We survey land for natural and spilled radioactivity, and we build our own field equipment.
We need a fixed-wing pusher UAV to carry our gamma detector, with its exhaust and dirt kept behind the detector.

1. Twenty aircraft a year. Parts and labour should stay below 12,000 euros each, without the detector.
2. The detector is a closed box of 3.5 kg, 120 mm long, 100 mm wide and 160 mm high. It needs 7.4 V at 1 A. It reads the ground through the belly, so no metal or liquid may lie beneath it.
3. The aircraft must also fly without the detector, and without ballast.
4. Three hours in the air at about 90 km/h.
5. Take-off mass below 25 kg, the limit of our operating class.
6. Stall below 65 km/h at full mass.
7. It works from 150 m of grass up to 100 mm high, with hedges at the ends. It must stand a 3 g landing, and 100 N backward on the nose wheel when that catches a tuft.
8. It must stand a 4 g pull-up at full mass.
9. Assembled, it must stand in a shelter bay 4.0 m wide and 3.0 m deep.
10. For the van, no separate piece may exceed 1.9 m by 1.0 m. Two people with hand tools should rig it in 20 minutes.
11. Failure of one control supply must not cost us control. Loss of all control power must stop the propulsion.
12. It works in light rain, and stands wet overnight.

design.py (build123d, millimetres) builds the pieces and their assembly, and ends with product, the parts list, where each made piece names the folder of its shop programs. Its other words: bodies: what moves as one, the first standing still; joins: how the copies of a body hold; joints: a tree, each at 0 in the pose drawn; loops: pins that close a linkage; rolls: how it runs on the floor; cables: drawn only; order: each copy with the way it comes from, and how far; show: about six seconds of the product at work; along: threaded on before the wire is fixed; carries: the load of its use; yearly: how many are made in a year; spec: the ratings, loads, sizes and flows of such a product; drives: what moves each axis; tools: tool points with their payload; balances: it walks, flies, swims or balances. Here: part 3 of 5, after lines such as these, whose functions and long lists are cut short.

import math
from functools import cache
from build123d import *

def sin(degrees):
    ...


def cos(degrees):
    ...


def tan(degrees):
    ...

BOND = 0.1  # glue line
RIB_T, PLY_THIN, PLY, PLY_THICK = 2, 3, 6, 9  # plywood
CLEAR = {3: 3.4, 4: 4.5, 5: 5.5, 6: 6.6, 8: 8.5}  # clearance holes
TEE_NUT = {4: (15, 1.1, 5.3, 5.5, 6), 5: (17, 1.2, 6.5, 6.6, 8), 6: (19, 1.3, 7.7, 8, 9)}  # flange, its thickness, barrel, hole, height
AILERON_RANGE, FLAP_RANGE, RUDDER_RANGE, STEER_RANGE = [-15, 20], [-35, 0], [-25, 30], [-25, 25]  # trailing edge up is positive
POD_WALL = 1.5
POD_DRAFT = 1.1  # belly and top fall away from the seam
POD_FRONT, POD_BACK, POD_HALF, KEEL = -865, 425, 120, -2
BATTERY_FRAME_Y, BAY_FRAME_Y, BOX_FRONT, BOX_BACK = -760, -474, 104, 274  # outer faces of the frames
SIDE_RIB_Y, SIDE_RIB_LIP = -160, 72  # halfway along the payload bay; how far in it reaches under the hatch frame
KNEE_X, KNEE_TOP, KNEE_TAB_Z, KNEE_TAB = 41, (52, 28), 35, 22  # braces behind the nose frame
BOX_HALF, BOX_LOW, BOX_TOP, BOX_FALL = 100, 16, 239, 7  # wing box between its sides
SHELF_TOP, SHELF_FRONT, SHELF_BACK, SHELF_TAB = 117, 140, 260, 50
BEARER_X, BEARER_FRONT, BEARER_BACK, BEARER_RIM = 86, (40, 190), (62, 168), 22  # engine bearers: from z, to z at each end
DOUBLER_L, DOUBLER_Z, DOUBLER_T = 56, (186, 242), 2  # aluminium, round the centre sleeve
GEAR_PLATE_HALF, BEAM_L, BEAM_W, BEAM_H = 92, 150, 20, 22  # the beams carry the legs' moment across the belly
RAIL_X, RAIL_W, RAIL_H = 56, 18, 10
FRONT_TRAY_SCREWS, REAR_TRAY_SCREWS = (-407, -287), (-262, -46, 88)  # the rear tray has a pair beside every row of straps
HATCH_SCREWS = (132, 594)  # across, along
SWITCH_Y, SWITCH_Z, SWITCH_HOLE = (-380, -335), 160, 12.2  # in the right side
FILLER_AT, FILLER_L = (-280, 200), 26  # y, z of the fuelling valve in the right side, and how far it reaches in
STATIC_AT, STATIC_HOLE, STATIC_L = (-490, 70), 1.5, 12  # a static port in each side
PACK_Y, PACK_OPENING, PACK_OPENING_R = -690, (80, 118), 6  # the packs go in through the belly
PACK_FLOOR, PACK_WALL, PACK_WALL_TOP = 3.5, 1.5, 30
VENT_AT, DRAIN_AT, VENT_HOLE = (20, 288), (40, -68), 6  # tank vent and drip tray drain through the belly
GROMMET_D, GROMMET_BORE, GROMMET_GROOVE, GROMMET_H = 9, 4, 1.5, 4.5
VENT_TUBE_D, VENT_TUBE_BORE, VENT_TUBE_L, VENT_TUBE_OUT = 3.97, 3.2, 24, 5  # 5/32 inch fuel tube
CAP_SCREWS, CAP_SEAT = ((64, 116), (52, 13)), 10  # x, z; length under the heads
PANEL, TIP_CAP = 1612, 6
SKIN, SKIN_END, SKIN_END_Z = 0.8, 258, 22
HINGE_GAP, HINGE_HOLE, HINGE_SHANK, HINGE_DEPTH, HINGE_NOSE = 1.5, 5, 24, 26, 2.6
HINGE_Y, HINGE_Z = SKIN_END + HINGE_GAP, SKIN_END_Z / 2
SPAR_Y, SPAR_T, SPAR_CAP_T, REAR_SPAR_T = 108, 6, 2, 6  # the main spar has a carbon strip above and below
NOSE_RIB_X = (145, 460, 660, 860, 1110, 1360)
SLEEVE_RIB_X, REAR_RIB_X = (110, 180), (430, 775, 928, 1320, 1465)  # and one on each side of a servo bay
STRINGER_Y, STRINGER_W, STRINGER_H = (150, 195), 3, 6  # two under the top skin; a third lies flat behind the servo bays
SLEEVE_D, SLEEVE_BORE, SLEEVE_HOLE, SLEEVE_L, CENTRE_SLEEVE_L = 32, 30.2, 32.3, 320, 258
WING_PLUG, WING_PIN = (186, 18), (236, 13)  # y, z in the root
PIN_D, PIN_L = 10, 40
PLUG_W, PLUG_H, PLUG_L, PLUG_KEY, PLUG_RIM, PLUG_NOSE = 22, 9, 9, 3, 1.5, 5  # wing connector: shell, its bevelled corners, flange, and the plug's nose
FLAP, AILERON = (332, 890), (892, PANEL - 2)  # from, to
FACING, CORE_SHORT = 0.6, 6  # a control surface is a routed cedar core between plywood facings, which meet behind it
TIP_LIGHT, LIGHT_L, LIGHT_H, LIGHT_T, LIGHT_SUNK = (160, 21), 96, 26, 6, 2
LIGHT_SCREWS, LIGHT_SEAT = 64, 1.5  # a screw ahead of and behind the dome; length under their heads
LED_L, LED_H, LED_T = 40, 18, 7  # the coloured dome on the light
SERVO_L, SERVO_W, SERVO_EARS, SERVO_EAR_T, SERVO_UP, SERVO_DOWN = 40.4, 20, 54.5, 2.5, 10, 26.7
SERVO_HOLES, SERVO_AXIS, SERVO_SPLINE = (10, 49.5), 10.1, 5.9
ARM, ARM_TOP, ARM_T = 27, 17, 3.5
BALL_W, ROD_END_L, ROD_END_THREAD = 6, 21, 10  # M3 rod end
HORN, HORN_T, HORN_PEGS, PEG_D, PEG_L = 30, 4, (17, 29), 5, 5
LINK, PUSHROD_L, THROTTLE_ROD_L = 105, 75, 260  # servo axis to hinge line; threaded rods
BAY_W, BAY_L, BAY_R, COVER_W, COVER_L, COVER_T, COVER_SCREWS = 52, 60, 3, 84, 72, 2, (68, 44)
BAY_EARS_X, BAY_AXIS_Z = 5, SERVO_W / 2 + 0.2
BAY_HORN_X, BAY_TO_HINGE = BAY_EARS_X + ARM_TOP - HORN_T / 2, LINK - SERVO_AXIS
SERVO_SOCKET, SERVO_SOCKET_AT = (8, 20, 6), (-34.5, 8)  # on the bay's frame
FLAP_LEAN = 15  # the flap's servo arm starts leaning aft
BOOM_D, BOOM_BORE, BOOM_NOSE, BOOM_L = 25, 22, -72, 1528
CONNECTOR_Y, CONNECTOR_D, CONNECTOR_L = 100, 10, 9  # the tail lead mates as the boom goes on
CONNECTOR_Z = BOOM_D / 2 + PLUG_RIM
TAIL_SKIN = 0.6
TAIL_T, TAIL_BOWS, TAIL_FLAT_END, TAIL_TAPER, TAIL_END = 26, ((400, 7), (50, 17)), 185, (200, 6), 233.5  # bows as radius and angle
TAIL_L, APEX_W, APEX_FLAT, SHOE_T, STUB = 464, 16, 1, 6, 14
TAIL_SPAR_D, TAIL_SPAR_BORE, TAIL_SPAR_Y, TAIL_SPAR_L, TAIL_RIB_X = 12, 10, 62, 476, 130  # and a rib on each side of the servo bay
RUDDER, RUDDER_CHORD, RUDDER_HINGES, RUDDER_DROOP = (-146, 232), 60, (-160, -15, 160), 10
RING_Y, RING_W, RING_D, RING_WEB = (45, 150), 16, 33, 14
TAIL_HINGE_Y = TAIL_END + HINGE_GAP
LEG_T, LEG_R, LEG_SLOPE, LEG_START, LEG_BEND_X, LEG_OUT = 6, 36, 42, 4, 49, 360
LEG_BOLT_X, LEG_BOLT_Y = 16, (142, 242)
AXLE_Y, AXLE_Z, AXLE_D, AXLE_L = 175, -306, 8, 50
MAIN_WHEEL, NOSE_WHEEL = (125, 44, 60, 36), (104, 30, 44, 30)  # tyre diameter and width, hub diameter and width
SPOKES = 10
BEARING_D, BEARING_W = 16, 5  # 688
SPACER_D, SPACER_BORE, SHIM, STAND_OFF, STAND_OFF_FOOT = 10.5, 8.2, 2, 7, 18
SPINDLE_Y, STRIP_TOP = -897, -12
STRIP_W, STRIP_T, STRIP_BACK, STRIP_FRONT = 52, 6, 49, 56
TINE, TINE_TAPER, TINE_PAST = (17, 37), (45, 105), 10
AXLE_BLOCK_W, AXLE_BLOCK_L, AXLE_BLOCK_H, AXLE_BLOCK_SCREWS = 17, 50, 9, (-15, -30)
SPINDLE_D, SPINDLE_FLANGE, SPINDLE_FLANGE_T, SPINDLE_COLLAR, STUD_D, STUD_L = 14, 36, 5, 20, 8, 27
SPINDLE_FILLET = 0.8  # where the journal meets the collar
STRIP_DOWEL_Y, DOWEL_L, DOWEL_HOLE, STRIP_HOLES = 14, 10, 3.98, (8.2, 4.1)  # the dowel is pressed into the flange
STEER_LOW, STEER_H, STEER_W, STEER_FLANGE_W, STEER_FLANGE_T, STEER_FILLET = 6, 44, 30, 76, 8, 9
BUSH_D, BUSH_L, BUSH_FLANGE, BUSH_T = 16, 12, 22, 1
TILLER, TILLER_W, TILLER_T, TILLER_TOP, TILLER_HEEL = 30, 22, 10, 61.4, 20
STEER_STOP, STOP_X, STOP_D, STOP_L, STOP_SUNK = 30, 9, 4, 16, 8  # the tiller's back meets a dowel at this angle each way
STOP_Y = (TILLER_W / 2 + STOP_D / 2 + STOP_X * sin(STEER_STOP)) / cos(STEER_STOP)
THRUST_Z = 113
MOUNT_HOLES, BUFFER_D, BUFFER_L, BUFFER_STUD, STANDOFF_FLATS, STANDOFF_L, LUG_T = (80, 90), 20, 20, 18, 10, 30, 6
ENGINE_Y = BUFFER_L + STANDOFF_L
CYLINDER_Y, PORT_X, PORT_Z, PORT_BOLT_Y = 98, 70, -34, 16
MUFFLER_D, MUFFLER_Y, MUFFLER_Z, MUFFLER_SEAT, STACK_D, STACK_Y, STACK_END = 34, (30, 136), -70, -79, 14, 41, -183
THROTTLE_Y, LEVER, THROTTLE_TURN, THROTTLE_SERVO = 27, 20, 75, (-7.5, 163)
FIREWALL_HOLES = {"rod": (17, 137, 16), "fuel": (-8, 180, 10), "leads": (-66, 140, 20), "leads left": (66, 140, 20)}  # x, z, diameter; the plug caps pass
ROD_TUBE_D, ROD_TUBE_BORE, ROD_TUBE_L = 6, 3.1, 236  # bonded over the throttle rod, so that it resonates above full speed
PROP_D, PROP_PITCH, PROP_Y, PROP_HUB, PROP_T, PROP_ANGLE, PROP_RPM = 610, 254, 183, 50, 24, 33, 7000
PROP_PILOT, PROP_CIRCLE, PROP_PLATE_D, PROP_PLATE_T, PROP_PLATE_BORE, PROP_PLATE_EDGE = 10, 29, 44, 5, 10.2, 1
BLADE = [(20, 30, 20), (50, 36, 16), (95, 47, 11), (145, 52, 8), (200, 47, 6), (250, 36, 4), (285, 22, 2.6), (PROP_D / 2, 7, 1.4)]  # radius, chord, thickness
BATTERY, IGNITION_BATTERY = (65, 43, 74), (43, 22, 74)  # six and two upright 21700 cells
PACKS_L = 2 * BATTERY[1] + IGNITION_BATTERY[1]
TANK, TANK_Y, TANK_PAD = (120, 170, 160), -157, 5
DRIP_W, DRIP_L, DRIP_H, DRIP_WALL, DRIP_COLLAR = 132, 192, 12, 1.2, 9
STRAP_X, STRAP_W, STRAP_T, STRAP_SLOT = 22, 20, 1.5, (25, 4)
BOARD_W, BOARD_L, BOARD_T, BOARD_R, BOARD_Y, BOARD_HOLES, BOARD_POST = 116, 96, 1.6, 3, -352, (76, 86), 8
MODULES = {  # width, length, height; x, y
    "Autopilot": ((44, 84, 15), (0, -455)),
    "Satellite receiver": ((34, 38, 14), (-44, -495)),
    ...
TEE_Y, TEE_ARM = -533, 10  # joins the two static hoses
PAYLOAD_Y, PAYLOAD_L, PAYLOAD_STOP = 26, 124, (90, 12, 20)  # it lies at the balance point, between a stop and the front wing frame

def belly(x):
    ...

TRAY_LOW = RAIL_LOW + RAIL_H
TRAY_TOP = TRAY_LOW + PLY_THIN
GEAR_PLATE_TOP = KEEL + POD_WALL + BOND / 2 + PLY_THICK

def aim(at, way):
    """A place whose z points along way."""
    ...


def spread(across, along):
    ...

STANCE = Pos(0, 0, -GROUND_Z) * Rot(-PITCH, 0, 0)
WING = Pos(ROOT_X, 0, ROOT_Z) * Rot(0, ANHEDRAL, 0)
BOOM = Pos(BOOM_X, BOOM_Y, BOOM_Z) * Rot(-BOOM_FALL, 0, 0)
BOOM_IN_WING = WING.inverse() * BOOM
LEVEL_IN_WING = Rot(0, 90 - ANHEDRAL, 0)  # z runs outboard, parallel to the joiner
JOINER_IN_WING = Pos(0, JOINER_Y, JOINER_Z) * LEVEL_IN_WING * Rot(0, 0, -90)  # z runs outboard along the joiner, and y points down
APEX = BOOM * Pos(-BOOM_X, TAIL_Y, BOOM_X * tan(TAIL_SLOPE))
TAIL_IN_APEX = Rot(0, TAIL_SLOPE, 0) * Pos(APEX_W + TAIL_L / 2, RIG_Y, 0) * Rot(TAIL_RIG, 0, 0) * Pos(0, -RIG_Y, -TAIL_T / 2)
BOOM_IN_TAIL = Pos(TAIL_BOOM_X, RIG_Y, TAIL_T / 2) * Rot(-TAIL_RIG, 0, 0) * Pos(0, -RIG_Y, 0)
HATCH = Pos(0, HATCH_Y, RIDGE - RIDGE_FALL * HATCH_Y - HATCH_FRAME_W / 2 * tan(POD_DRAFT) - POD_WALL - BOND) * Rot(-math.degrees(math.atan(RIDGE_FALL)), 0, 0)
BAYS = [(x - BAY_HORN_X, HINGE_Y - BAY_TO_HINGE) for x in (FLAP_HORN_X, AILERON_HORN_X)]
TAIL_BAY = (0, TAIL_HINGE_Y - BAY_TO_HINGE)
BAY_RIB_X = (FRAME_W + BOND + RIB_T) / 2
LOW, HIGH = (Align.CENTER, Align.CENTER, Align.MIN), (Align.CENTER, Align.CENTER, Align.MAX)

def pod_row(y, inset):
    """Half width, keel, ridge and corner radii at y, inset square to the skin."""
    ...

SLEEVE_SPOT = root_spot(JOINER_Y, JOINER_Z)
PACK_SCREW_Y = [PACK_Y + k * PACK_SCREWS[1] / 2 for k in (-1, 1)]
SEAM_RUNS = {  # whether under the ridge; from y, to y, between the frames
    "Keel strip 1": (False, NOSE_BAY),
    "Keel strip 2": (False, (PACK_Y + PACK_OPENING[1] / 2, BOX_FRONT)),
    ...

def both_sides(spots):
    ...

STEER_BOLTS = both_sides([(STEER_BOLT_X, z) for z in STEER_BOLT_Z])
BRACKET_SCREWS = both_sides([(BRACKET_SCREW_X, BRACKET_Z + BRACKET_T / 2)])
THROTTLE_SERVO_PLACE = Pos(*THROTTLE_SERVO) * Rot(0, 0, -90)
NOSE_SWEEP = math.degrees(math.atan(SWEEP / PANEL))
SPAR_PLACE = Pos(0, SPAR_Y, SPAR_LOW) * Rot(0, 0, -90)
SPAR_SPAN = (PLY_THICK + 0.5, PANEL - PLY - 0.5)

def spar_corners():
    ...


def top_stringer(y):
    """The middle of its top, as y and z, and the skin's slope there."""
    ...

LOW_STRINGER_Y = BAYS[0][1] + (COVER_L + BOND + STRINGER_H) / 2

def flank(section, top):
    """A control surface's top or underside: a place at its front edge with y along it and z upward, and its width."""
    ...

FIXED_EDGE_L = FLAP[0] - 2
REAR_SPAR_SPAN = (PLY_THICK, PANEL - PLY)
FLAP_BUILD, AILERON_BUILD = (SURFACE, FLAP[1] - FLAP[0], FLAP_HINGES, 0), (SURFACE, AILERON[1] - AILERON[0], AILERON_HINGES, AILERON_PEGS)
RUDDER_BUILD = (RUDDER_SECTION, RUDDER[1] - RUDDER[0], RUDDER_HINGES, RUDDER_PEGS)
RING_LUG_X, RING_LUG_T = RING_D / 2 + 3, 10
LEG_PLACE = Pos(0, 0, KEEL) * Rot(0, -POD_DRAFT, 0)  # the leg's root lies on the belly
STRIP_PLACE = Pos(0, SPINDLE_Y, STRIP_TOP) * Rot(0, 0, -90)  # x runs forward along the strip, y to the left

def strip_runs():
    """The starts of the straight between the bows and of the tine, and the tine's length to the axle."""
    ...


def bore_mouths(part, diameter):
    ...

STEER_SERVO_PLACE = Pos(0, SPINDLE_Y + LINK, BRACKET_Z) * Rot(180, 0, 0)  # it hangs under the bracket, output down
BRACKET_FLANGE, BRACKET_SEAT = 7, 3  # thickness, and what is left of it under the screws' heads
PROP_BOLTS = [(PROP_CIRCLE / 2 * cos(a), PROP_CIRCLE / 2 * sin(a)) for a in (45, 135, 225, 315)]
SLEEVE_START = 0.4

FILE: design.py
def make_crankshaft():
    """z = 0 is the face that drives the propeller."""
    with BuildPart() as shaft:
        Cylinder(24, 17.8, align=HIGH)
        Cylinder(15 / 2, 66, align=HIGH)
        Cylinder((PROP_PILOT - 0.04) / 2, PROP_T + PROP_PLATE_T + 2, align=LOW)
        with Locations(*PROP_BOLTS):
            Hole(5 / 2, 15)
    return shaft.part


LEVER_TOP = SHELF_TOP + ARM_TOP - THRUST_Z


def make_throttle_lever():
    """The carburettor's own spring shuts it if the rod should part; that spring is left out."""
    with BuildPart() as lever:
        with BuildSketch():
            with Locations((LEVER / 2, 0)):
                SlotCenterToCenter(LEVER, 8)
        extrude(amount=-(LEVER_TOP - 17.2))
        Cylinder(5 / 2, 17, align=HIGH)
        with Locations((LEVER, 0)):
            Hole(3 / 2)
    return lever.part


def make_muffler():
    """In the engine's frame, under the exhaust port at x = 0."""
    can = aim((0, sum(MUFFLER_Y) / 2, MUFFLER_Z), (0, 1, 0))
    bolts = [(0, CYLINDER_Y + k * PORT_BOLT_Y, MUFFLER_SEAT) for k in (1, -1)]
    with BuildPart() as muffler:
        with Locations(can):
            Cylinder(MUFFLER_D / 2, MUFFLER_Y[1] - MUFFLER_Y[0])
        fillet(muffler.edges().filter_by(GeomType.CIRCLE), 4)
        with Locations((0, CYLINDER_Y, PORT_Z)):
            Box(18, 2 * PORT_BOLT_Y + 12, PORT_Z - MUFFLER_Z, align=HIGH)
        with Locations((0, STACK_Y, STACK_END)):
            Cylinder(STACK_D / 2, MUFFLER_Z - STACK_END, align=LOW)
        with Locations(can):
            Cylinder(MUFFLER_D / 2 - 1.5, MUFFLER_Y[1] - MUFFLER_Y[0] - 4, mode=Mode.SUBTRACT)
        with Locations((0, STACK_Y, STACK_END)):
            Cylinder(STACK_D / 2 - 1, MUFFLER_Z - STACK_END, align=LOW, mode=Mode.SUBTRACT)
        with Locations((0, CYLINDER_Y, PORT_Z)):
            Hole(6, PORT_Z - MUFFLER_Z)
        with Locations(*[(x, y, MUFFLER_Z) for x, y, _ in bolts]):  # sleeves through the can, with the screws' heads sunk in them
            Cylinder(5.6, MUFFLER_D - 2.4)
        with Locations(*bolts):
            Cylinder(CLEAR[5] / 2, PORT_Z - MUFFLER_SEAT, align=LOW, mode=Mode.SUBTRACT)
            Cylinder(4.6, MUFFLER_D / 2, align=HIGH, mode=Mode.SUBTRACT)
    return muffler.part


def make_propeller():
    """Blades along x, twisted to a constant pitch; z = 0 lies on the engine's hub."""
    sections = []
    for radius, chord, thickness in BLADE:
        with BuildSketch(Plane.YZ.offset(radius)) as section:
            with Locations((0, PROP_T / 2)):
                Ellipse(chord / 2, thickness / 2, rotation=-min(math.degrees(math.atan(PROP_PITCH / (2 * math.pi * radius))), 24))
        sections.append(section.sketch)
    with BuildPart() as blade:
        loft(sections)
    with BuildPart() as propeller:
        Cylinder(PROP_HUB / 2, PROP_T, align=LOW)
        with PolarLocations(0, 2):
            add(blade.part)
        Hole(PROP_PILOT / 2)
        with Locations(*PROP_BOLTS):
            Hole(5.2 / 2)
    return propeller.part


def make_mount_plate(hexagon):
    """A steel end of a rubber mount: z = 0 is its outer face. The one on the firewall has flats for a spanner."""
    with BuildPart() as plate:
        with BuildSketch():
            RegularPolygon(21 / 2, 6, major_radius=False) if hexagon else Circle(BUFFER_D / 2 - 0.3)
        extrude(amount=2)
        Cylinder(6 / 2, BUFFER_STUD, align=HIGH)
    return plate.part


def make_mount_rubber():
    with BuildPart() as rubber:
        with Locations((0, 0, BUFFER_L / 2)):
            Cylinder(BUFFER_D / 2, BUFFER_L - 4)
    return rubber.part


def make_servo_case():
    """The ears lie on z = 0, the output is the z axis, and the long end points along y."""
    # The eyelets that come with it and centre the screws in its ears are left out
    with BuildPart() as case:
        with BuildSketch(Plane.XY.offset(-SERVO_DOWN)):
            with Locations((0, SERVO_AXIS)):
                RectangleRounded(SERVO_W, SERVO_L, 1)
        extrude(amount=SERVO_DOWN + SERVO_UP)
        with BuildSketch():
            with Locations((0, SERVO_AXIS)):
                RectangleRounded(SERVO_W, SERVO_EARS, 1.6)
                with Locations(*spread(*SERVO_HOLES)):
                    Circle(4.4 / 2, mode=Mode.SUBTRACT)
        extrude(amount=SERVO_EAR_T)
        with Locations((0, 0, SERVO_UP)):
            Cylinder(6.5, 1.6, align=LOW)
        with Locations((0, 0, SERVO_UP + 1.6)):
            Hole(SERVO_SPLINE / 2 + 0.05, 8)
    return case.part


def make_servo_output():
    """Splined shaft with the arm screwed on it, pointing along y."""
    with BuildPart() as output:
        with Locations((0, 0, ARM_TOP)):
            Cylinder(SERVO_SPLINE / 2, ARM_TOP - SERVO_UP + 6.2, align=HIGH)
            Cylinder(5, ARM_TOP - SERVO_UP - 1.8, align=HIGH)
            Cylinder(2.7, 1.5, align=LOW)
        with BuildSketch(Plane.XY.offset(ARM_TOP)):
            Polygon((-4.6, 0), (4.6, 0), (3.5, ARM), (-3.5, ARM), align=None)
            with Locations((0, ARM)):
                Circle(3.5)
                Circle(3 / 2, mode=Mode.SUBTRACT)
        extrude(amount=-ARM_T)
    return output.part


def make_rod_end():
    """The ball's bore is the z axis, and the shank points along y."""
    with BuildPart() as end:
        Cylinder(6, 4.5)
        with Locations(aim((0, ROD_END_L, 0), (0, -1, 0))):
            Cone(3.25, 2.2, ROD_END_L - 5, align=LOW)
            Cylinder(3.25, ROD_END_THREAD + 1, align=LOW)
            Cylinder(3 / 2, ROD_END_THREAD, align=LOW, mode=Mode.SUBTRACT)
        Sphere(4, mode=Mode.SUBTRACT)
    return end.part


def make_rod_end_ball():
    with BuildPart() as ball:
        Sphere(3.97)
        Box(10, 10, BALL_W, mode=Mode.INTERSECT)
        Hole(3 / 2)
    return ball.part


def make_hinge_half(fork):
    """Pinned hinge point: the pin is the x axis; the fork's shank points along y, the tongue's the other way."""
    way, radius = (1 if fork else -1), (HINGE_HOLE - BOND) / 2
    with BuildPart() as half:
        Sphere(radius)
        with Locations(aim((0, 0, 0), (0, way, 0))):
            Cylinder(radius, HINGE_SHANK, align=LOW)
        if fork:
            Box(1.7, 8, 8, mode=Mode.SUBTRACT)
        else:
            with Locations((2.8, 0, 0), (-2.8, 0, 0)):
                Box(4, 8, 8, mode=Mode.SUBTRACT)
        with Locations(aim((0, 0, 0), (1, 0, 0))):
            Cylinder(0.6, 3) if fork else Hole(0.63)
    return half.part


def make_tyre(wheel):
    diameter, width, hub, hub_w = wheel
    with BuildPart() as tyre:
        with BuildSketch(Plane.XZ) as section:
            with Locations(((diameter + hub) / 4, 0)):
                Rectangle((diameter - hub) / 2, width)
            fillet(section.vertices().group_by(Axis.X)[-1], 0.46 * width)
            fillet(section.vertices().group_by(Axis.X)[0], max((width - hub_w) / 2 + 4, 4))
        revolve(axis=Axis.Z)
    return tyre.part


def make_hub(wheel):
    _, _, diameter, width = wheel
    with BuildPart() as hub:
        Cylinder(diameter / 2, width)
        with BuildSketch(Plane.XY.offset(width / 2), Plane.XY.offset(-width / 2)):  # pockets between the spokes
            Circle(diameter / 2 - 3)
            Circle(BEARING_D / 2 + 3, mode=Mode.SUBTRACT)
            with PolarLocations(0, SPOKES // 2, angular_range=180):
                Rectangle(diameter, 2.5, mode=Mode.SUBTRACT)
        extrude(amount=width / 2 - 2, both=True, mode=Mode.SUBTRACT)
        Hole(14 / 2)
        with Locations((0, 0, width / 2), (0, 0, -width / 2)):
            Cylinder((BEARING_D - 0.01) / 2, 2 * BEARING_W, mode=Mode.SUBTRACT)  # press fit
    return hub.part


def make_axle():
    """ISO 7379 shoulder screw; z = 0 is the underside of its head."""
    with BuildPart() as screw:
        Cylinder(13 / 2, 5.5, align=LOW)
        Cylinder((AXLE_D - 0.02) / 2, AXLE_L, align=HIGH)
        Cylinder(6 / 2, AXLE_L + 11, align=HIGH)
        with BuildSketch(Plane.XY.offset(5.5)):
            RegularPolygon(2, 6, major_radius=False)
        extrude(amount=-3.3, mode=Mode.SUBTRACT)
    return screw.part


def make_bush():
    with BuildPart() as bush:
        Cylinder(BUSH_FLANGE / 2, BUSH_T, align=LOW)
        Cylinder(BUSH_D / 2, BUSH_L - BUSH_T, align=HIGH)
        Hole((SPINDLE_D + 0.03) / 2)
        chamfer(ShapeList(bore_mouths(bush, SPINDLE_D + 0.03)).sort_by(Axis.Z)[-1], SPINDLE_FILLET)
    return bush.part


def make_tip_light():
    with BuildPart() as light:
        with BuildSketch():
            SlotOverall(LIGHT_L, LIGHT_H, rotation=90)
        extrude(amount=LIGHT_T)
        fillet(light.edges().group_by(Axis.Z)[-1], LIGHT_T - LIGHT_SUNK - 0.5)
        with Locations(*[(0, k * LIGHT_SCREWS / 2, LIGHT_T) for k in (1, -1)]):
            CounterBoreHole(CLEAR[3] / 2, 3.2, LIGHT_T - LIGHT_SEAT)
    return light.part


def make_light_dome():
    with BuildPart() as dome:
        with BuildSketch():
            SlotOverall(LED_L, LED_H, rotation=90)
        extrude(amount=LED_T)
        fillet(dome.edges().group_by(Axis.Z)[-1], LED_T - 0.5)
    return dome.part


def make_case(width, length, high, radius=2):
    """A bought module, standing on z = 0."""
    with BuildPart() as case:
        with BuildSketch():
            RectangleRounded(width, length, radius)
        extrude(amount=high)
        chamfer(case.edges().group_by(Axis.Z)[-1], 0.8)
    return case.part


TANK_NIPPLES, TANK_WALL, TANK_R = ((0, 50), (42, 50), (0, -60)), 1.5, 12  # feed, vent and fill; it has no cap inside the pod


def rounded_box(sizes, radius):
    with BuildPart() as box:
        Box(*sizes)
        fillet(box.edges(), radius)
    return box.part


def make_tank():
    top = TANK[2] / 2 - 1
    with BuildPart() as tank:
        add(rounded_box(TANK, TANK_R))
        add(rounded_box([size - 2 * TANK_WALL for size in TANK], TANK_R - TANK_WALL), mode=Mode.SUBTRACT)
        with Locations(*[(x, y, top) for x, y in TANK_NIPPLES]):
            Cylinder(2.2, 12, align=LOW)
            Cylinder(1.2, 24, mode=Mode.SUBTRACT)
    return tank.part


def make_strap(length, high, radius):
    """Hook-and-loop strap round a load and the tray under it; z = 0 is the tray's top."""
    with BuildPart() as strap:
        with BuildSketch(Plane.YZ):
            for more, mode in ((STRAP_T, Mode.ADD), (0, Mode.SUBTRACT)):
                with BuildSketch(mode=mode) as loop:
                    with Locations((0, (high - PLY_THIN) / 2)):
                        Rectangle(length + 2 * more, high + PLY_THIN + 2 * more)
                    fillet(loop.vertices().group_by(Axis.Y)[-1], radius + more)
        extrude(amount=STRAP_W / 2, both=True)
    return strap.part


def make_grommet():
    with BuildPart() as grommet:
        Cylinder(GROMMET_D / 2, GROMMET_H)
        fillet(grommet.edges().filter_by(GeomType.CIRCLE), 0.6)
        Cylinder(GROMMET_D, GROMMET_GROOVE, mode=Mode.SUBTRACT)
        Cylinder(VENT_HOLE / 2, GROMMET_GROOVE)
        Hole(GROMMET_BORE / 2)
    return grommet.part


def make_firewall_grommet(hole, bore):
    """The collar seats on the firewall at z = 0."""
    with BuildPart() as grommet:
        Cylinder(hole / 2 + 2, 2, align=LOW)
        Cylinder((hole - BOND) / 2, PLY_THICK, align=HIGH)
        Hole(bore / 2)
    return grommet.part


def make_switch():
    """M12 toggle switch: the case seats behind the panel at z = 0."""
    with BuildPart() as switch:
        Box(19, 29, 20, align=HIGH)
        Cylinder(12 / 2, 12, align=LOW)
        with Locations(Pos(0, 0, 8) * Rot(8, 0, 0)):
            Cone(2, 3, 21, align=LOW)
        with Locations(*[(x, y - 4.75, -20) for x, y in spread(10.5, 9.5)]):
            Box(6.3, 0.8, 8, align=HIGH)
    return switch.part


def make_filler_valve():
    """M12 panel coupling: the body seats behind the panel at z = 0. The poppet that the filling probe opens is left out."""
    with BuildPart() as valve:
        Cylinder(16 / 2, FILLER_L - 10, align=HIGH)
        Cylinder(2.2, FILLER_L, align=HIGH)
        Cylinder(12 / 2, 6, align=LOW)
        with Locations((0, 0, 6)):
            CounterBoreHole(1.2, 3.5, 12)
    return valve.part


def make_static_port():
    """The flange is bonded behind the skin at z = 0."""
    with BuildPart() as port:
        Cylinder(6, 1.5, align=LOW)
        Cylinder(1.8, STATIC_L, align=LOW)
        Hole(STATIC_HOLE / 2)
    return port.part


def make_hose_tee():
    """It lies on z = 0 with its stem up."""
    with BuildPart() as tee:
        Box(8, 6, 6, align=LOW)
        for radius, mode in ((1.8, Mode.ADD), (1, Mode.SUBTRACT)):
            with Locations((0, 0, 3)):
                Cylinder(radius, 2 * TEE_ARM, rotation=(0, 90, 0), mode=mode)
                Cylinder(radius, TEE_ARM, align=LOW, mode=mode)
    return tee.part


# ---------------------------------------------------------------- standard parts

CAP_HEAD = {3: (5.5, 2.5), 4: (7, 3), 5: (8.5, 4), 6: (10, 5)}  # ISO 4762: head, socket
BUTTON_HEAD = {3: (5.7, 1.65, 2), 4: (7.6, 2.2, 2.5), 6: (10.5, 3.3, 4)}  # ISO 7380: head, height, socket
LOCK_NUT = {3: (5.5, 2.4, 4), 4: (7, 3.2, 5), 6: (10, 5.2, 7), 8: (13, 6.8, 9.2)}  # ISO 10511: flats, hexagon, height
WASHER = {5: (10, 5.3, 1), 6: (12, 6.4, 1.6), 8: (16, 8.4, 1.6)}  # ISO 7089


def socket_screw(d, length, head, high, socket, edge):
    with BuildPart() as screw:
        Cylinder(head / 2, high, align=LOW)
        fillet(screw.edges().group_by(Axis.Z)[-1], edge)
        Cylinder(d / 2, length, align=HIGH)
        with BuildSketch(Plane.XY.offset(high)):
            RegularPolygon(socket / 2, 6, major_radius=False)
        extrude(amount=-0.55 * high, mode=Mode.SUBTRACT)
    return screw.part


def make_cap_screw(d, length):
    return socket_screw(d, length, CAP_HEAD[d][0], d, CAP_HEAD[d][1], d / 10)


def make_button_screw(d, length):
    return socket_screw(d, length, *BUTTON_HEAD[d], 0.85 * BUTTON_HEAD[d][1])


def make_tapping_screw():
    with BuildPart() as screw:
        Cylinder(5.5 / 2, 2.4, align=LOW)
        fillet(screw.edges().group_by(Axis.Z)[-1], 1)
        Cylinder(2.9 / 2, 7.2, align=HIGH)
        with Locations((0, 0, -7.2)):
            Cone(0.3, 2.9 / 2, 2.3, align=HIGH)
        with Locations((0, 0, 2.4)):
            Box(3, 0.7, 2.6, mode=Mode.SUBTRACT)
            Box(0.7, 3, 2.6, mode=Mode.SUBTRACT)
    return screw.part


def make_nut(d, flats, hexagon, high=0):
    with BuildPart() as nut:
        with BuildSketch():
            RegularPolygon(flats / 2, 6, major_radius=False)
        extrude(amount=hexagon)
        if high:
            Cylinder(0.47 * flats, high, align=LOW)
        Hole(d / 2)
    return nut.part


def make_tee_nut(d):
    """The flange seats on the wood at z = 0; its prongs are left out."""
    flange, thick, barrel, _, high = TEE_NUT[d]
    with BuildPart() as nut:
        Cylinder(flange / 2, thick, align=LOW)
        Cylinder(barrel / 2, high - thick, align=HIGH)
        Hole(d / 2)
    return nut.part


def make_rod(d, length, align=HIGH):
    with BuildPart() as rod:
        Cylinder(d / 2, length, align=align)
        chamfer(rod.edges().filter_by(GeomType.CIRCLE), d / 10)
    return rod.part


# ---------------------------------------------------------------- where the pieces stand, and their order

AIRFRAME = "airframe"
PLACES, BODIES, JOINS, GROUPS = {}, {AIRFRAME: []}, [], []
JOINTS, LOOPS, DRIVES, WHEELS = [], [], [], []
UP, DOWN, OUT, IN, AFT, AHEAD = (0, 0, 1), (0, 0, -1), (1, 0, 0), (-1, 0, 0), (0, 1, 0), (0, -1, 0)
OVER, TO_X = Rot(180, 0, 0), Rot(0, 90, 0)


def mirrored(v):
    return Vector(-v.X, v.Y, v.Z)

def twin(place):
    """The same place on the other side."""
    plane = Plane(place)
    return Location(Plane(mirrored(plane.origin), x_dir=-mirrored(plane.x_dir), z_dir=mirrored(plane.z_dir)))


class Seat:
    """A place in the aircraft, given for the left side; hand -1 is its twin on the right."""

    def __init__(self, place=Location(), hand=1):
        self.place, self.hand = place, hand
        self.side = "left" if hand > 0 else "right"
        self.location = STANCE * (place if hand > 0 else twin(place))

    def __mul__(self, more):
        return Seat(self.place * more, self.hand)

    def flipped(self):
        """The same place, with all that follows mirrored."""
        return Seat(twin(self.place), -self.hand)

    def at(self, x=0, y=0, z=0):
        return list((self.location * Pos(self.hand * x, y, z)).position)

    def way(self, *along):
        return list(Vector(self.at(*along)) - Vector(self.at()))

    def axis(self, *about):
        """An axis about which twins turn alike."""
        return [self.hand * v for v in self.way(*about)]


class Bench:
    """Steps of assembly in their order; a named bench builds a group aside."""

    def __init__(self, name=""):
        self.name, self.steps = name, []

    def move(self, copies, seat, way, travel=60):
        """way is a direction in the seat's frame, or a list of moves."""
        how = {"path": [seat.way(*leg) for leg in way]} if isinstance(way, list) else {"from": seat.way(*way), "travel": travel}
        self.steps.append({"put": copies, **(how if self.steps else {})})

    def fit(self, piece, seat, way=UP, travel=60, body=AIRFRAME, glued=(), pressed=()):
        copy = put(piece, seat, body)
        self.move([copy], seat, way, travel)
        JOINS.extend([[copy, other, "glue"] for other in glued] + [[copy, other, "press"] for other in pressed])
        return copy

    def fasten(self, piece, seats, travel=25, body=AIRFRAME, glued=()):
        """Screws, nuts and washers, which come along their own axis."""
        copies = [put(piece, seat, body) for seat in seats]
        self.move(copies, seats[0], UP, travel)
        JOINS.extend([copy, other, "glue"] for copy in copies for other in glued)
        return copies

    def take(self, bench, seat, way, travel=60):
        GROUPS.append({"group": bench.name, "steps": bench.steps})
        self.move(["@" + bench.name], seat, way, travel)


def put(piece, seat, body=AIRFRAME):
    PLACES.setdefault(piece, []).append(seat.location)
    copy = f"{piece}-{len(PLACES[piece])}"
    BODIES.setdefault(body, []).append(copy)
    return copy


def glue(copy, *others):
    JOINS.extend([copy, other, "glue"] for other in others)


def hinge(name, on, seat, about, **more):
    """Each joint is named after the body that it moves."""
    JOINTS.append({"name": name, "type": "hinge", "on": on, "moves": name, "at": seat.at(), "axis": seat.axis(*about), **more})


POD, POD_RIGHT = Seat(), Seat(hand=-1)
SIDES = (POD, POD_RIGHT)
LINE = Bench()
SERVO_RATED, SERVO_PEAK, SERVO_SPEED = 0.67, 2, 375


def fit_servo(bench, name, seat, arm_angle, way=UP):
    """Returns the arm's seat, and the copies of case and output."""
    arm = seat * Rot(0, 0, arm_angle)
    unit = [put("Servo case", seat), put("Servo output", arm, f"{name} servo")]
    bench.move(unit, seat, way, 45)
    bench.fasten("Tapping screw", [seat * Pos(x, SERVO_AXIS + y, SERVO_EAR_T) for x, y in spread(*SERVO_HOLES)], 12)
    hinge(f"{name} servo", AIRFRAME, seat, UP)
    return arm, unit


def pushrod(name, rod, length, near, far, stiffened=False):
    """A threaded rod with jam nuts and rod ends, between two balls whose seats have the bore as z."""
    a, b = (Plane(ball.place) for ball in (near, far))
    span = (b.origin - a.origin).length
    start = Seat(Location(Plane(a.origin, x_dir=(b.origin - a.origin).cross(a.z_dir), z_dir=a.z_dir)), near.hand)
    bench, body, along = Bench(f"{name} pushrod"), f"{name} rod", Rot(-90, 0, 0)
    steel = bench.fit(rod, start * Pos(0, (span + length) / 2, 0) * along, body=body)
    if stiffened:
        bench.fit("Rod tube", start * Pos(0, (span - ROD_TUBE_L) / 2, 0) * along, UP, length, body, glued=[steel])
    for end, ball, carrier in ((start, near, f"{name} servo"), (start * Pos(0, span, 0) * Rot(0, 0, 180), far, name)):
        bench.fit("Jam nut M3", end * Pos(0, ROD_END_L, 0) * along, DOWN, 15, body)
        bench.move([put("Rod end", end, body), put("Rod end ball", ball, carrier)], end, AHEAD, 15)
    hinge(body, f"{name} servo", near, UP)
    LOOPS.append({"between": [body, name], "at": far.at(), "axis": far.way(*UP), "type": "ball"})
    return bench


def arm_ball(arm):
    return arm * Pos(0, ARM, ARM_TOP + BALL_W / 2)


def ball_screw(bench, screw, ball, body):
    bench.fasten(screw, [ball * Pos(0, 0, BALL_W / 2)], 18, body)


def arm_screw(bench, arm, body):
    """Through the ball and the tapped arm, with a lock nut behind."""
    ball_screw(bench, "Screw M3x16", arm_ball(arm), body)
    bench.fasten("Lock nut M3", [arm * Pos(0, ARM, ARM_TOP - ARM_T) * OVER], 10, body)


def fit_bay_frame(bench, bay, thickness, *held_by):
    frame = bench.fit("Servo frame", bay * Pos(0, 0, thickness), glued=held_by)
    bench.fit("Servo socket", bay * Pos(*SERVO_SOCKET_AT, thickness + PLY), glued=[frame])


def servo_drive(name, unit, ratio):
    DRIVES.append({"joint": name, "by": unit, "rated": round(SERVO_RATED * ratio, 2), "peak": round(SERVO_PEAK * ratio, 2), "speed": round(SERVO_SPEED / ratio)})


def control_surface(bench, name, piece, build, line, spar, horn_piece, bay, travel, lean=0, droop=0):
    """Hinges a surface to its spar, and drives it from a servo on the bay's cover."""
    surface, hanging = Bench(f"{name} with hinges"), line * Rot(-droop, 0, 0)
    (section, _, hinges, horn_x), kind = build, piece.split()[0]
    wood = surface.fit(piece, hanging * flank(section, False)[0], body=name)
    surface.fit(f"{kind} top facing", hanging * flank(section, True)[0] * Pos(0, 0, -FACING / 2), UP, 15, name, glued=[wood])
    under = hanging * flank(section, False)[0] * Pos(0, 0, FACING / 2) * Rot(0, 90 - 90 * line.hand, 0)
    lower = surface.fit(f"{kind} lower facing", under, (0, 0, -line.hand), 15, name, glued=[wood])
    surface.fit(horn_piece, hanging * Pos(horn_x, 0, 0), DOWN, 15, name, glued=[wood, lower])
    for x in hinges:
        fork, tongue = put("Hinge fork", hanging * Pos(x, 0, 0), name), put("Hinge tongue", line * Pos(x, 0, 0))
        surface.move([fork, tongue], hanging, AHEAD, 30)
        glue(fork, wood)
        glue(tongue, spar)
    bench.take(surface, line, AFT, 35)
    hinge(name, AIRFRAME, line * Pos(horn_x, 0, 0), OUT, range=[end + droop for end in travel])

    cover = Bench(f"{name} servo on its cover")
    cover.fit(f"Servo cover {bay.side}", bay)
    arm, unit = fit_servo(cover, name, bay * Pos(BAY_EARS_X, -SERVO_AXIS, BAY_AXIS_Z) * TO_X, lean - math.degrees(math.asin(HORN * sin(droop) / ARM)) - 90, IN)
    bench.take(cover, bay, DOWN, 30)
    bench.fasten("Tapping screw", [bay * Pos(x, y, -COVER_T) * OVER for x, y in spread(*COVER_SCREWS)], 12)

    pin = (bay.location.inverse() * hanging.location * Pos(0, 0, -HORN)).position
    ball = bay * Pos(BAY_HORN_X + (HORN_T + BALL_W) / 2, pin.Y, pin.Z) * TO_X
    bench.take(pushrod(name, "Pushrod", PUSHROD_L, arm_ball(arm), ball), bay, OUT, 20)
    arm_screw(bench, arm, f"{name} servo")
    ball_screw(bench, "Screw M3x16", ball, name)
    bench.fasten("Lock nut M3", [ball * Pos(0, 0, -BALL_W / 2 - HORN_T) * OVER], 10, name)
    servo_drive(name, unit, HORN / ARM)
    return arm


VENT, DRAIN = (POD_RIGHT * Pos(x, y, pod_row(y, POD_WALL / 2)[1] + x * tan(POD_DRAFT)) for x, y in (VENT_AT, DRAIN_AT))
STATIC_PORT = Pos(POD_HALF - POD_WALL - BOND / 2, *STATIC_AT) * Rot(0, -90, 0)
WING_MATING = Pos(-PLUG_RIM, *WING_PLUG)


def build_pod():
    box = Bench("frames")
    shelf = box.fit("Engine shelf", POD * Pos(0, 0, SHELF_TOP))
    sides = [box.fit("Box side", side * Pos(BOX_HALF + PLY / 2, 0, 0), OUT, glued=[shelf]) for side in SIDES]
    doublers = [box.fit("Sleeve doubler", side * Pos(BOX_HALF - (BOND + DOUBLER_T) / 2, 0, 0), IN, 20, glued=[wall]) for side, wall in zip(SIDES, sides)]
    front = box.fit("Front wing frame", POD * Pos(0, BOX_FRONT, 0), AHEAD, glued=sides)
    rear = box.fit("Rear wing frame", POD * Pos(0, BOX_BACK - PLY, 0), AFT, glued=sides)
    bearers = [box.fit("Engine bearer", side * Pos(BEARER_X, 0, 0), AFT, 20, glued=[rear]) for side in SIDES]
    wall = Bench("firewall with nuts")
    firewall = wall.fit("Firewall", POD * Pos(0, POD_BACK, 0), glued=bearers)
    wall.fasten("Tee nut M6", [POD * aim((x, POD_BACK - PLY_THICK, THRUST_Z + z), AHEAD) for x, z in spread(*MOUNT_HOLES)], glued=[firewall])
    box.take(wall, POD, AFT, 20)
    floor, plate_seat = Bench("gear plate with nuts"), POD * Pos(0, 0, GEAR_PLATE_TOP)
    plate = floor.fit("Gear plate", plate_seat, glued=[front, rear])
    for top in (plate_seat * Pos(0, y, BEAM_H) for y in LEG_BOLT_Y):
        beam = floor.fit("Gear beam", top, glued=[plate])
        floor.fasten("Tee nut M6", [top * Pos(x, 0, 0) for x in (LEG_BOLT_X, -LEG_BOLT_X)], glued=[beam])
    box.take(floor, POD, DOWN)
    rails = [box.fit("Rail", side * Pos(RAIL_X, 0, TRAY_LOW), AHEAD, glued=[plate]) for side in SIDES]
    for side, rail in zip(SIDES, rails):
        box.fasten("Tee nut M4", [side * Pos(RAIL_X, y, TRAY_LOW) for y in PACK_SCREW_Y], glued=[rail])
    battery = box.fit("Battery frame", POD * Pos(0, BATTERY_FRAME_Y, 0), AHEAD, glued=rails)
    bay = box.fit("Bay frame", POD * Pos(0, BAY_FRAME_Y, 0), UP, 280, glued=rails)
    ribs = [box.fit("Side rib", side * Pos(0, SIDE_RIB_Y + PLY / 2, 0) * Rot(0, 0, -90), AFT, glued=[rail]) for side, rail in zip(SIDES, rails)]
    lid = Bench("hatch frame with nuts")
    rim = lid.fit("Hatch frame", POD * HATCH, glued=[front, *ribs])
    lid.fasten("Tee nut M4", [POD * HATCH * Pos(x, y, -PLY) * OVER for x, y in spread(*HATCH_SCREWS)], glued=[rim])
    box.take(lid, POD, UP)

    nose = Bench("nose frame with nuts")
    nose_frame = nose.fit("Nose frame", POD * Pos(0, POD_FRONT, 0))
    for nut, spots in (("Tee nut M5", STEER_BOLTS), ("Tee nut M4", both_sides(CAP_SCREWS))):
        nose.fasten(nut, [POD * aim((x, POD_FRONT + PLY_THICK, z), AFT) for x, z in spots], glued=[nose_frame])
    knees = [nose.fit("Nose knee", side * Pos(KNEE_X, 0, 0), AFT, 20, glued=[nose_frame, battery]) for side in SIDES]

    right = LINE.fit("Pod right", POD)
    LINE.fit("Vent tube", VENT * Pos(0, 0, -VENT_TUBE_OUT), UP, 20, glued=[LINE.fit("Grommet", VENT, UP, 20)])
    LINE.fit("Grommet", DRAIN, UP, 20)
    LINE.fit("Static port", POD_RIGHT * STATIC_PORT, UP, 130, glued=[right])
    strips = [LINE.fit(strip, POD, OUT, 30, glued=[right]) for strip in SEAM_RUNS]
    LINE.take(box, POD, OUT, 260)
    LINE.take(nose, POD, OUT, 260)
    closing = Bench("left half with its port")
    left = closing.fit("Pod left", POD, glued=[right, *strips])
    closing.fit("Static port", POD * STATIC_PORT, UP, 130, glued=[left])
    LINE.take(closing, POD, OUT, 140)
    for half, *own in zip((left, right), rails, ribs, knees):
        glue(half, nose_frame, battery, bay, front, rear, firewall, plate, rim, *own)
    for piece, hole in (("Lead grommet", "leads"), ("Lead grommet", "leads left"), ("Fuel grommet", "fuel")):
        x, z, _ = FIREWALL_HOLES[hole]
        LINE.fit(piece, POD * aim((x, POD_BACK, z), AFT), UP, 20, glued=[firewall])
    fairings = [LINE.fit(f"Root fairing {side.side}", side * WING, OUT, glued=[half, wall]) for side, half, wall in zip(SIDES, (left, right), sides)]
    LINE.fit("Centre sleeve", POD * Pos(-CENTRE_SLEEVE_L / 2, *SLEEVE_SPOT) * TO_X, UP, 280, glued=sides + doublers + fairings)
    for side, fairing in zip(SIDES, fairings):
        LINE.fit("Wing socket", side * WING * WING_MATING * TO_X, UP, 20, glued=[fairing])
    return shelf


def build_wing(wing):
    bench, side = Bench(f"{wing.side} wing"), wing.side
    line = wing * Pos(0, HINGE_Y, HINGE_Z)
    bottom = bench.fit(f"Bottom skin {side}", wing)
    low_cap = bench.fit("Spar cap", wing * SPAR_PLACE * Pos(0, SPAR_SPAN[0], -SPAR_CAP_T - BOND / 2), glued=[bottom])
    spar = bench.fit("Main spar", wing * SPAR_PLACE, glued=[low_cap])
    (y1, z1), (y0, z0) = spar_corners()[2:]
    top_cap = bench.fit("Spar cap", wing * SPAR_PLACE * Pos(0, y0, z0 + BOND / 2) * Rot(math.degrees(math.atan2(z1 - z0, y1 - y0)), 0, 0), glued=[spar])
    rear = bench.fit(f"Rear spar {side}", line * Pos(sum(REAR_SPAR_SPAN) / 2, 0, 0), glued=[bottom])
    middle = sum(SPAR_SPAN) / 2
    nose = bench.fit("Nose strip", wing * Rot(0, 0, NOSE_SWEEP) * Pos(middle / cos(NOSE_SWEEP), 0, 0), glued=[bottom])
    low = bench.fit("Stringer", wing * Pos(middle, LOW_STRINGER_Y - STRINGER_H / 2, SKIN + BOND + STRINGER_W / 2) * Rot(90, 0, 0), AFT, glued=[bottom])
    ends = [bench.fit("Root rib", wing * Pos(PLY_THICK / 2, 0, 0), IN, glued=[bottom, rear]), bench.fit("Tip rib", wing * Pos(PANEL - PLY / 2, 0, 0), OUT, glued=[bottom, rear])]
    bench.fit("Incidence pin", wing * Pos(0, *WING_PIN) * LEVEL_IN_WING * Pos(0, 0, PLY_THICK - PIN_L), DOWN, 20, glued=ends[:1])
    bench.fit("Wing plug", wing * WING_MATING * Rot(0, -90, 0), UP, 20, glued=ends[:1])
    nose_ribs = [bench.fit(f"Nose rib {k}", wing * Pos(x, 0, 0), glued=[bottom, spar, nose]) for k, x in enumerate(NOSE_RIB_X, 1)]
    stations = [*enumerate(SLEEVE_RIB_X, 1), *[(3, x + k * BAY_RIB_X) for x, _ in BAYS for k in (-1, 1)], *[(3, x) for x in REAR_RIB_X]]
    ribs = [bench.fit(f"Rear rib {k}", wing * Pos(x, 0, 0), glued=[bottom, spar, rear, low]) for k, x in stations]
    blocks = [bench.fit(f"{half} block {side}", wing, glued=[bottom, spar]) for half in ("Front", "Rear", "Root")]
    glue(blocks[2], ends[0])
    bench.fit("Wing sleeve", wing * JOINER_IN_WING * Pos(0, 0, SLEEVE_START), DOWN, 330, glued=[ends[0], *ribs[:2], *blocks[1:]])
    for (x, y), pair in zip(BAYS, (ribs[2:4], ribs[4:6])):
        fit_bay_frame(bench, wing * Pos(x, y, 0), SKIN, bottom, low, *pair)
    stringers = [bench.fit("Stringer", wing * Pos(middle, y, z) * Rot(slope, 0, 0), glued=ribs) for y, z, slope in map(top_stringer, STRINGER_Y)]
    bench.fit(f"Top skin {side}", wing, glued=[nose, top_cap, rear, *stringers, *ends, *nose_ribs, *ribs, *blocks])
    cradle = bench.fit(f"Boom cradle {side}", wing * BOOM_IN_WING, DOWN, glued=[bottom])
    bench.fit("Boom socket", wing * BOOM_IN_WING * Pos(0, CONNECTOR_Y, CONNECTOR_Z) * Rot(0, 180, 0), UP, 30, glued=[cradle])
    bench.fit("Fixed edge", line * Pos(FIXED_EDGE_L / 2, 0, 0), AFT, glued=[rear])
    flap_bay, aileron_bay = (wing * Pos(x, y, 0) for x, y in BAYS)
    control_surface(bench, f"{side} flap", "Flap", FLAP_BUILD, line * Pos(sum(FLAP) / 2, 0, 0), rear, "Wing horn", flap_bay, FLAP_RANGE, FLAP_LEAN)
    control_surface(bench, f"{side} aileron", f"Aileron {side}", AILERON_BUILD, line * Pos(sum(AILERON) / 2, 0, 0), rear, "Wing horn", aileron_bay, AILERON_RANGE)
    bench.fit(f"Tip cap {side}", wing * Pos(PANEL, 0, 0), OUT, glued=ends[1:])
    recess = wing * Pos(PANEL + TIP_CAP - LIGHT_SUNK, *TIP_LIGHT) * TO_X
    light = [put(f"Tip light {side}", recess), put(f"Light dome {side}", recess * Pos(0, 0, LIGHT_T))]
    bench.move(light, recess, UP, 20)
    glue(*light)  # the dome is part of the light as sold
    bench.fasten("Tapping screw", [recess * Pos(0, k * LIGHT_SCREWS / 2, LIGHT_SEAT) for k in (1, -1)])
    return bench


def tail_bay(side):
    return (side * APEX * TAIL_IN_APEX * Pos(*TAIL_BAY, 0)).flipped()


def build_tail():
    tail = Bench("tail on its booms")
    apex = tail.fit("Tail apex", POD * APEX)
    for side in SIDES:
        panel, bench, hand = side * APEX * TAIL_IN_APEX, Bench(f"{side.side} tail panel"), side.side
        line, bay = panel * Pos(0, TAIL_HINGE_Y, TAIL_T / 2), tail_bay(side)
        bottom = bench.fit("Tail bottom skin", panel)
        rear = bench.fit(f"Tail rear spar {hand}", line, glued=[bottom])
        nose = bench.fit("Tail nose strip", panel, glued=[bottom])
        ribs = [bench.fit("Tail rib", panel * Pos(k * x, 0, 0), glued=[bottom, rear, nose]) for x in (BAY_RIB_X, TAIL_RIB_X) for k in (1, -1)]
        spar = bench.fit("Tail spar", panel * Pos((TAIL_L + SHOE_T) / 2 - BOND - TAIL_SPAR_L, TAIL_SPAR_Y, TAIL_T / 2) * TO_X, UP, 500, glued=ribs)
        fit_bay_frame(bench, bay, TAIL_SKIN, bottom, *ribs[:2])
        top = bench.fit("Tail top skin", panel, glued=[nose, rear, *ribs])
        bench.fit(f"Tail shoe {hand}", panel, OUT, glued=[bottom, top, spar])
        control_surface(bench, f"{hand} ruddervator", f"Ruddervator {hand}", RUDDER_BUILD, line * Pos(sum(RUDDER) / 2, 0, 0), rear, "Tail horn", bay, RUDDER_RANGE, droop=RUDDER_DROOP)
        tail.take(bench, panel, OUT)
        glue(apex, bottom, top, spar)

        boom, tube_bench = side * BOOM, Bench(f"{hand} boom")
        carbon = tube_bench.fit(f"Boom {hand}", boom)
        for y, way in ((BOOM_NOSE, AHEAD), (BOOM_NOSE + BOOM_L, AFT)):
            tube_bench.fit("Boom plug", boom * aim((0, y, 0), way), glued=[carbon])
        tube_bench.fit("Boom connector", boom * Pos(0, CONNECTOR_Y, CONNECTOR_Z), UP, 20, glued=[carbon])
        tail.take(tube_bench, boom, AHEAD, 260)
        for screw, nut, x, y, grip in (("Screw M4x40", "Lock nut M4", 0, RING_Y[0], RING_D + 1), ("Screw M3x16", "Lock nut M3", RING_LUG_X, RING_Y[1], RING_LUG_T)):
            tail.fasten(screw, [panel * BOOM_IN_TAIL * Pos(x, y, grip / 2)], 45)
            tail.fasten(nut, [panel * BOOM_IN_TAIL * Pos(x, y, -grip / 2) * OVER])
    return tail


def fit_wheel(name, kind, wheel, seat, carrier, inner):
    """seat: on the axle, where its washer bears, with z toward the axle's head. inner: the spacer next to the leg."""
    width, head = wheel[3], AXLE_L + 1
    middle = seat * Pos(0, 0, head - SHIM - width / 2)
    ends = [middle * turn * Pos(0, 0, width / 2 - BEARING_W) for turn in (Rot(), OVER)]
    rim = Bench(f"{name} with bearings")
    hub, tyre = put(f"{kind} hub", middle, name), put(f"{kind} tyre", middle, name)
    rim.move([hub, tyre], middle, UP)
    for end in ends:
        outer = put("Bearing outer ring", end, name)
        rim.move([outer, put("Bearing inner ring", end, carrier)], end, UP, 15)
        JOINS.append([outer, hub, "press"])
        if end is ends[0]:
            rim.fit(f"{kind} bearing spacer", middle * Pos(0, 0, BEARING_W - width / 2), DOWN, 40, carrier)
    axle = Bench(f"{name} on its axle")
    axle.fit("Axle", seat * Pos(0, 0, head), body=carrier)
    axle.fit("Wheel shim", seat * Pos(0, 0, head - SHIM), DOWN, 70, carrier)
    axle.take(rim, seat, DOWN, 70)
    axle.fit(inner, middle * Pos(0, 0, -width / 2) * OVER, UP, 40, carrier)
    LINE.take(axle, seat, UP, 40)
    LINE.fasten("Washer M6", [seat * OVER], body=carrier)
    LINE.fasten("Lock nut M6", [seat * OVER * Pos(0, 0, WASHER[6][2])], body=carrier)
    JOINTS.append({"name": name, "type": "hinge", "on": carrier, "moves": name, "at": middle.at(), "axis": list(OUT)})
    WHEELS.append([name, tyre])


def fit_main_gear(side):
    LINE.fit(f"Main leg {side.side}", side * LEG_PLACE, DOWN)
    low = belly(LEG_BOLT_X - BUTTON_HEAD[6][0] / 4) - LEG_T
    LINE.fasten("Button screw M6x40", [side * Pos(LEG_BOLT_X, y, low) * OVER for y in LEG_BOLT_Y], 45)
    fit_wheel(f"{side.side} wheel", "Main", MAIN_WHEEL, side * Pos(LEG_OUT - LEG_T, AXLE_Y, AXLE_Z) * TO_X, AIRFRAME, "Wheel stand-off")


def fit_nose_gear():
    name, spindle = "steering", POD * Pos(0, SPINDLE_Y, 0)
    bracket = Bench("steering servo on its bracket")
    bracket.fit("Steering bracket", POD)
    arm, unit = fit_servo(bracket, name, POD * STEER_SERVO_PLACE, -90)
    ball = spindle * Pos(TILLER, 0, TILLER_TOP + BALL_W / 2)
    bracket.take(pushrod(name, "Pushrod", PUSHROD_L, arm_ball(arm), ball), POD, DOWN, 20)
    arm_screw(bracket, arm, f"{name} servo")
    LINE.take(bracket, POD, AHEAD, 130)
    LINE.fasten("Tapping screw", [POD * aim((x, POD_FRONT - BRACKET_SEAT, z), AHEAD) for x, z in BRACKET_SCREWS])

    head = Bench("steering head")
    block = head.fit("Steering block", spindle * Pos(0, 0, STEER_LOW))
    for seat in (spindle * Pos(0, 0, STEER_LOW + STEER_H), spindle * Pos(0, 0, STEER_LOW) * OVER):
        head.fit("Steering bush", seat, UP, 15, pressed=[block])
    for x in (STOP_X, -STOP_X):
        head.fit("Stop dowel", spindle * Pos(x, STOP_Y, STEER_LOW + STEER_H - STOP_SUNK), UP, 15, pressed=[block])
    shaft = head.fit("Spindle", spindle * Pos(0, 0, STRIP_TOP), DOWN, 70, name)
    head.fit("Dowel", spindle * Pos(0, STRIP_DOWEL_Y, STRIP_TOP + SPINDLE_FLANGE_T - DOWEL_L), DOWN, 15, name, pressed=[shaft])
    head.fit("Tiller", spindle * Pos(0, 0, TILLER_TOP), UP, 20, name)
    for piece, way in (("Screw M3x30", AHEAD), ("Lock nut M3", AFT)):
        head.fasten(piece, [spindle * aim((0, way[1] * TILLER_W / 2, TILLER_TOP - TILLER_T / 2), way)], 30, name)
    LINE.take(head, POD, [(0, 0, -1), (0, -60, 0)])
    LINE.fasten("Screw M5x20", [POD * aim((x, POD_FRONT - STEER_FLANGE_T, z), AHEAD) for x, z in STEER_BOLTS])
    ball_screw(LINE, "Screw M3x16", ball, name)
    hinge(name, AIRFRAME, spindle, UP, range=STEER_RANGE)
    servo_drive(name, unit, TILLER / ARM)

    _, tine, axle = strip_runs()
    LINE.fit("Nose leg", POD * STRIP_PLACE, DOWN, 30, name)
    for piece, drop in (("Washer M8", 0), ("Lock nut M8", WASHER[8][2])):
        LINE.fasten(piece, [spindle * Pos(0, 0, STRIP_TOP - STRIP_T - drop) * OVER], body=name)
    end = POD * STRIP_PLACE * tine * Pos(axle, TINE[0], 0)
    seat = end * Pos(0, AXLE_BLOCK_W, -STRIP_T - AXLE_BLOCK_H) * Rot(90, 0, 0)
    LINE.fit("Axle block", seat, AHEAD, 20, name)
    LINE.fasten("Button screw M4x12", [end * Pos(x, AXLE_BLOCK_W / 2, 0) for x in AXLE_BLOCK_SCREWS], body=name)
    fit_wheel("nose wheel", "Nose", NOSE_WHEEL, seat, name, "Wheel shim")


ENGINE = POD * Pos(0, POD_BACK, THRUST_Z)
HUB = ENGINE * Location(Plane((0, PROP_Y, 0), x_dir=(sin(PROP_ANGLE), 0, cos(PROP_ANGLE)), z_dir=AFT))


def fit_engine(shelf):
    name, shut = "throttle", THROTTLE_TURN / 2
    servo = POD * Pos(0, 0, SHELF_TOP) * THROTTLE_SERVO_PLACE
    arm, unit = fit_servo(LINE, name, servo, math.degrees(math.asin(LEVER * sin(shut) / ARM)), [(0, 0, 35), (0, 0, 160)])
    lever = ENGINE * Pos(0, THROTTLE_Y, LEVER_TOP) * Rot(0, 0, shut)
    ball = lever * Pos(LEVER, 0, BALL_W / 2)
    LINE.take(pushrod(name, "Throttle rod", THROTTLE_ROD_L, arm_ball(arm), ball, stiffened=True), POD, AFT, 280)
    ball_screw(LINE, "Screw M3x10", arm_ball(arm), f"{name} servo")
    mounts = [ENGINE * aim((x, 0, z), AFT) for x, z in spread(*MOUNT_HOLES)]
    for mount in mounts:
        rubber, plates = put("Mount rubber", mount), [put("Mount stud", mount), put("Mount top stud", mount * Pos(0, 0, BUFFER_L) * OVER)]
        LINE.move([rubber, *plates], mount, UP, 30)
        glue(rubber, *plates)  # vulcanised by its maker
    LINE.fasten("Engine standoff", [mount * Pos(0, 0, BUFFER_L) for mount in mounts])
    for module in ("Ignition unit", "Ignition cut-off"):
        x, y = MODULES[module][1]
        LINE.fit(module, POD * Pos(x, y, SHELF_TOP), [(0, 0, 35), (-x, 0, 0), (0, -y, 0), (0, 0, 150)], glued=[shelf])
    engine = [put("Engine", ENGINE), put("Crankshaft", HUB, "propeller"), put("Throttle lever", lever, name)]
    LINE.move(engine, ENGINE, AFT, 80)
    LINE.fasten("Screw M6x16", [mount * Pos(0, 0, ENGINE_Y + LUG_T) for mount in mounts], 45)
    ball_screw(LINE, "Screw M3x10", ball, name)
    for x in (PORT_X, -PORT_X):
        LINE.fit("Muffler", ENGINE * Pos(x, 0, 0), DOWN)
        LINE.fasten("Screw M5x55", [ENGINE * Pos(x, CYLINDER_Y + k * PORT_BOLT_Y, MUFFLER_SEAT) * OVER for k in (1, -1)], 75)
    hinge(name, AIRFRAME, lever, DOWN, range=[0, THROTTLE_TURN])
    servo_drive(name, unit, LEVER / ARM)
    hinge("propeller", AIRFRAME, HUB, UP)
    DRIVES.append({"joint": "propeller", "by": engine[:2], "rated": 6, "peak": 6.5, "speed": 6 * PROP_RPM})


def tie_down(bench, piece, seats, *held):
    straps = [put(piece, seat) for seat in seats]
    bench.steps.append({"put": straps, "in_place": "tied"})
    JOINS.extend([strap, copy, "tie"] for strap in straps for copy in held)


BOARD = POD * Pos(0, BOARD_Y, TRAY_TOP + BOARD_POST)
TANK_SEAT = POD * Pos(0, TANK_Y, TRAY_TOP + DRIP_WALL + TANK_PAD + TANK[2] / 2)
PACKS = [POD * Pos(0, PACK_Y + k * (PACKS_L - BATTERY[1]) / 2, PACK_FLOOR) for k in (-1, 1, 0)]  # A, B and the ignition's
FILLER = POD_RIGHT * Pos(POD_HALF - POD_WALL, *FILLER_AT) * TO_X
DRAIN_TUBE = POD_RIGHT * Pos(*DRAIN_AT, TRAY_TOP + DRIP_WALL - VENT_TUBE_L)


def fit_equipment():
    bench = Bench("front tray with electrics")
    tray = bench.fit("Front tray", POD * Pos(0, 0, TRAY_LOW))
    posts = [BOARD * Pos(x, y, -BOARD_POST) for x, y in spread(*BOARD_HOLES)]
    bench.fasten("Board standoff", posts)
    bench.fasten("Button screw M3x6", [post * Pos(0, 0, -PLY_THIN) * OVER for post in posts])
    bench.fit("Power board", BOARD)
    bench.fasten("Button screw M3x6", [post * Pos(0, 0, BOARD_POST + BOARD_T) for post in posts])
    for module, (_, spot) in list(MODULES.items())[:6]:
        bench.fit(module, POD * Pos(*spot, TRAY_TOP), glued=[tray])
    bench.fit("Hose tee", POD * Pos(0, TEE_Y, TRAY_TOP), glued=[tray])
    LINE.take(bench, POD, [(0, 140, 0), (0, 0, 280)])
    LINE.fasten("Tapping screw", [side * Pos(RAIL_X, y, TRAY_TOP) for side in SIDES for y in FRONT_TRAY_SCREWS])

    for y in SWITCH_Y:
        wall = POD_RIGHT * Pos(POD_HALF, y, SWITCH_Z) * TO_X
        LINE.fit("Switch", wall * Pos(0, 0, -POD_WALL), [(0, 0, -90), (-150, 0, 0)])
        LINE.fasten("Switch nut", [wall], 35)
    LINE.fit("Filler valve", FILLER, [(0, 0, -90), (-150, 0, 0)])
    LINE.fasten("Switch nut", [FILLER * Pos(0, 0, POD_WALL)])

    bench = Bench("rear tray with tank")
    tray = bench.fit("Rear tray", POD * Pos(0, 0, TRAY_LOW))
    bench.fit("Payload stop", POD * Pos(0, PAYLOAD_Y - (PAYLOAD_L + STRAP_T + STRAP_SLOT[1] + PAYLOAD_STOP[1]) / 2, TRAY_TOP), glued=[tray])
    drip = bench.fit("Drip tray", POD * Pos(0, TANK_Y, TRAY_TOP), glued=[tray])
    bench.fit("Vent tube", DRAIN_TUBE, UP, 40, glued=[drip])
    bench.fit("Tank pad", POD * Pos(0, TANK_Y, TRAY_TOP + DRIP_WALL), glued=[drip])
    for strap, y, *held in (("Tank strap", TANK_Y, bench.fit("Tank", TANK_SEAT)), ("Payload strap", PAYLOAD_Y)):
        tie_down(bench, strap, [side * Pos(STRAP_X, y, TRAY_TOP) for side in SIDES], tray, *held)
    LINE.take(bench, POD, UP, 280)
    LINE.fasten("Tapping screw", [side * Pos(RAIL_X, y, TRAY_TOP) for side in SIDES for y in REAR_TRAY_SCREWS])
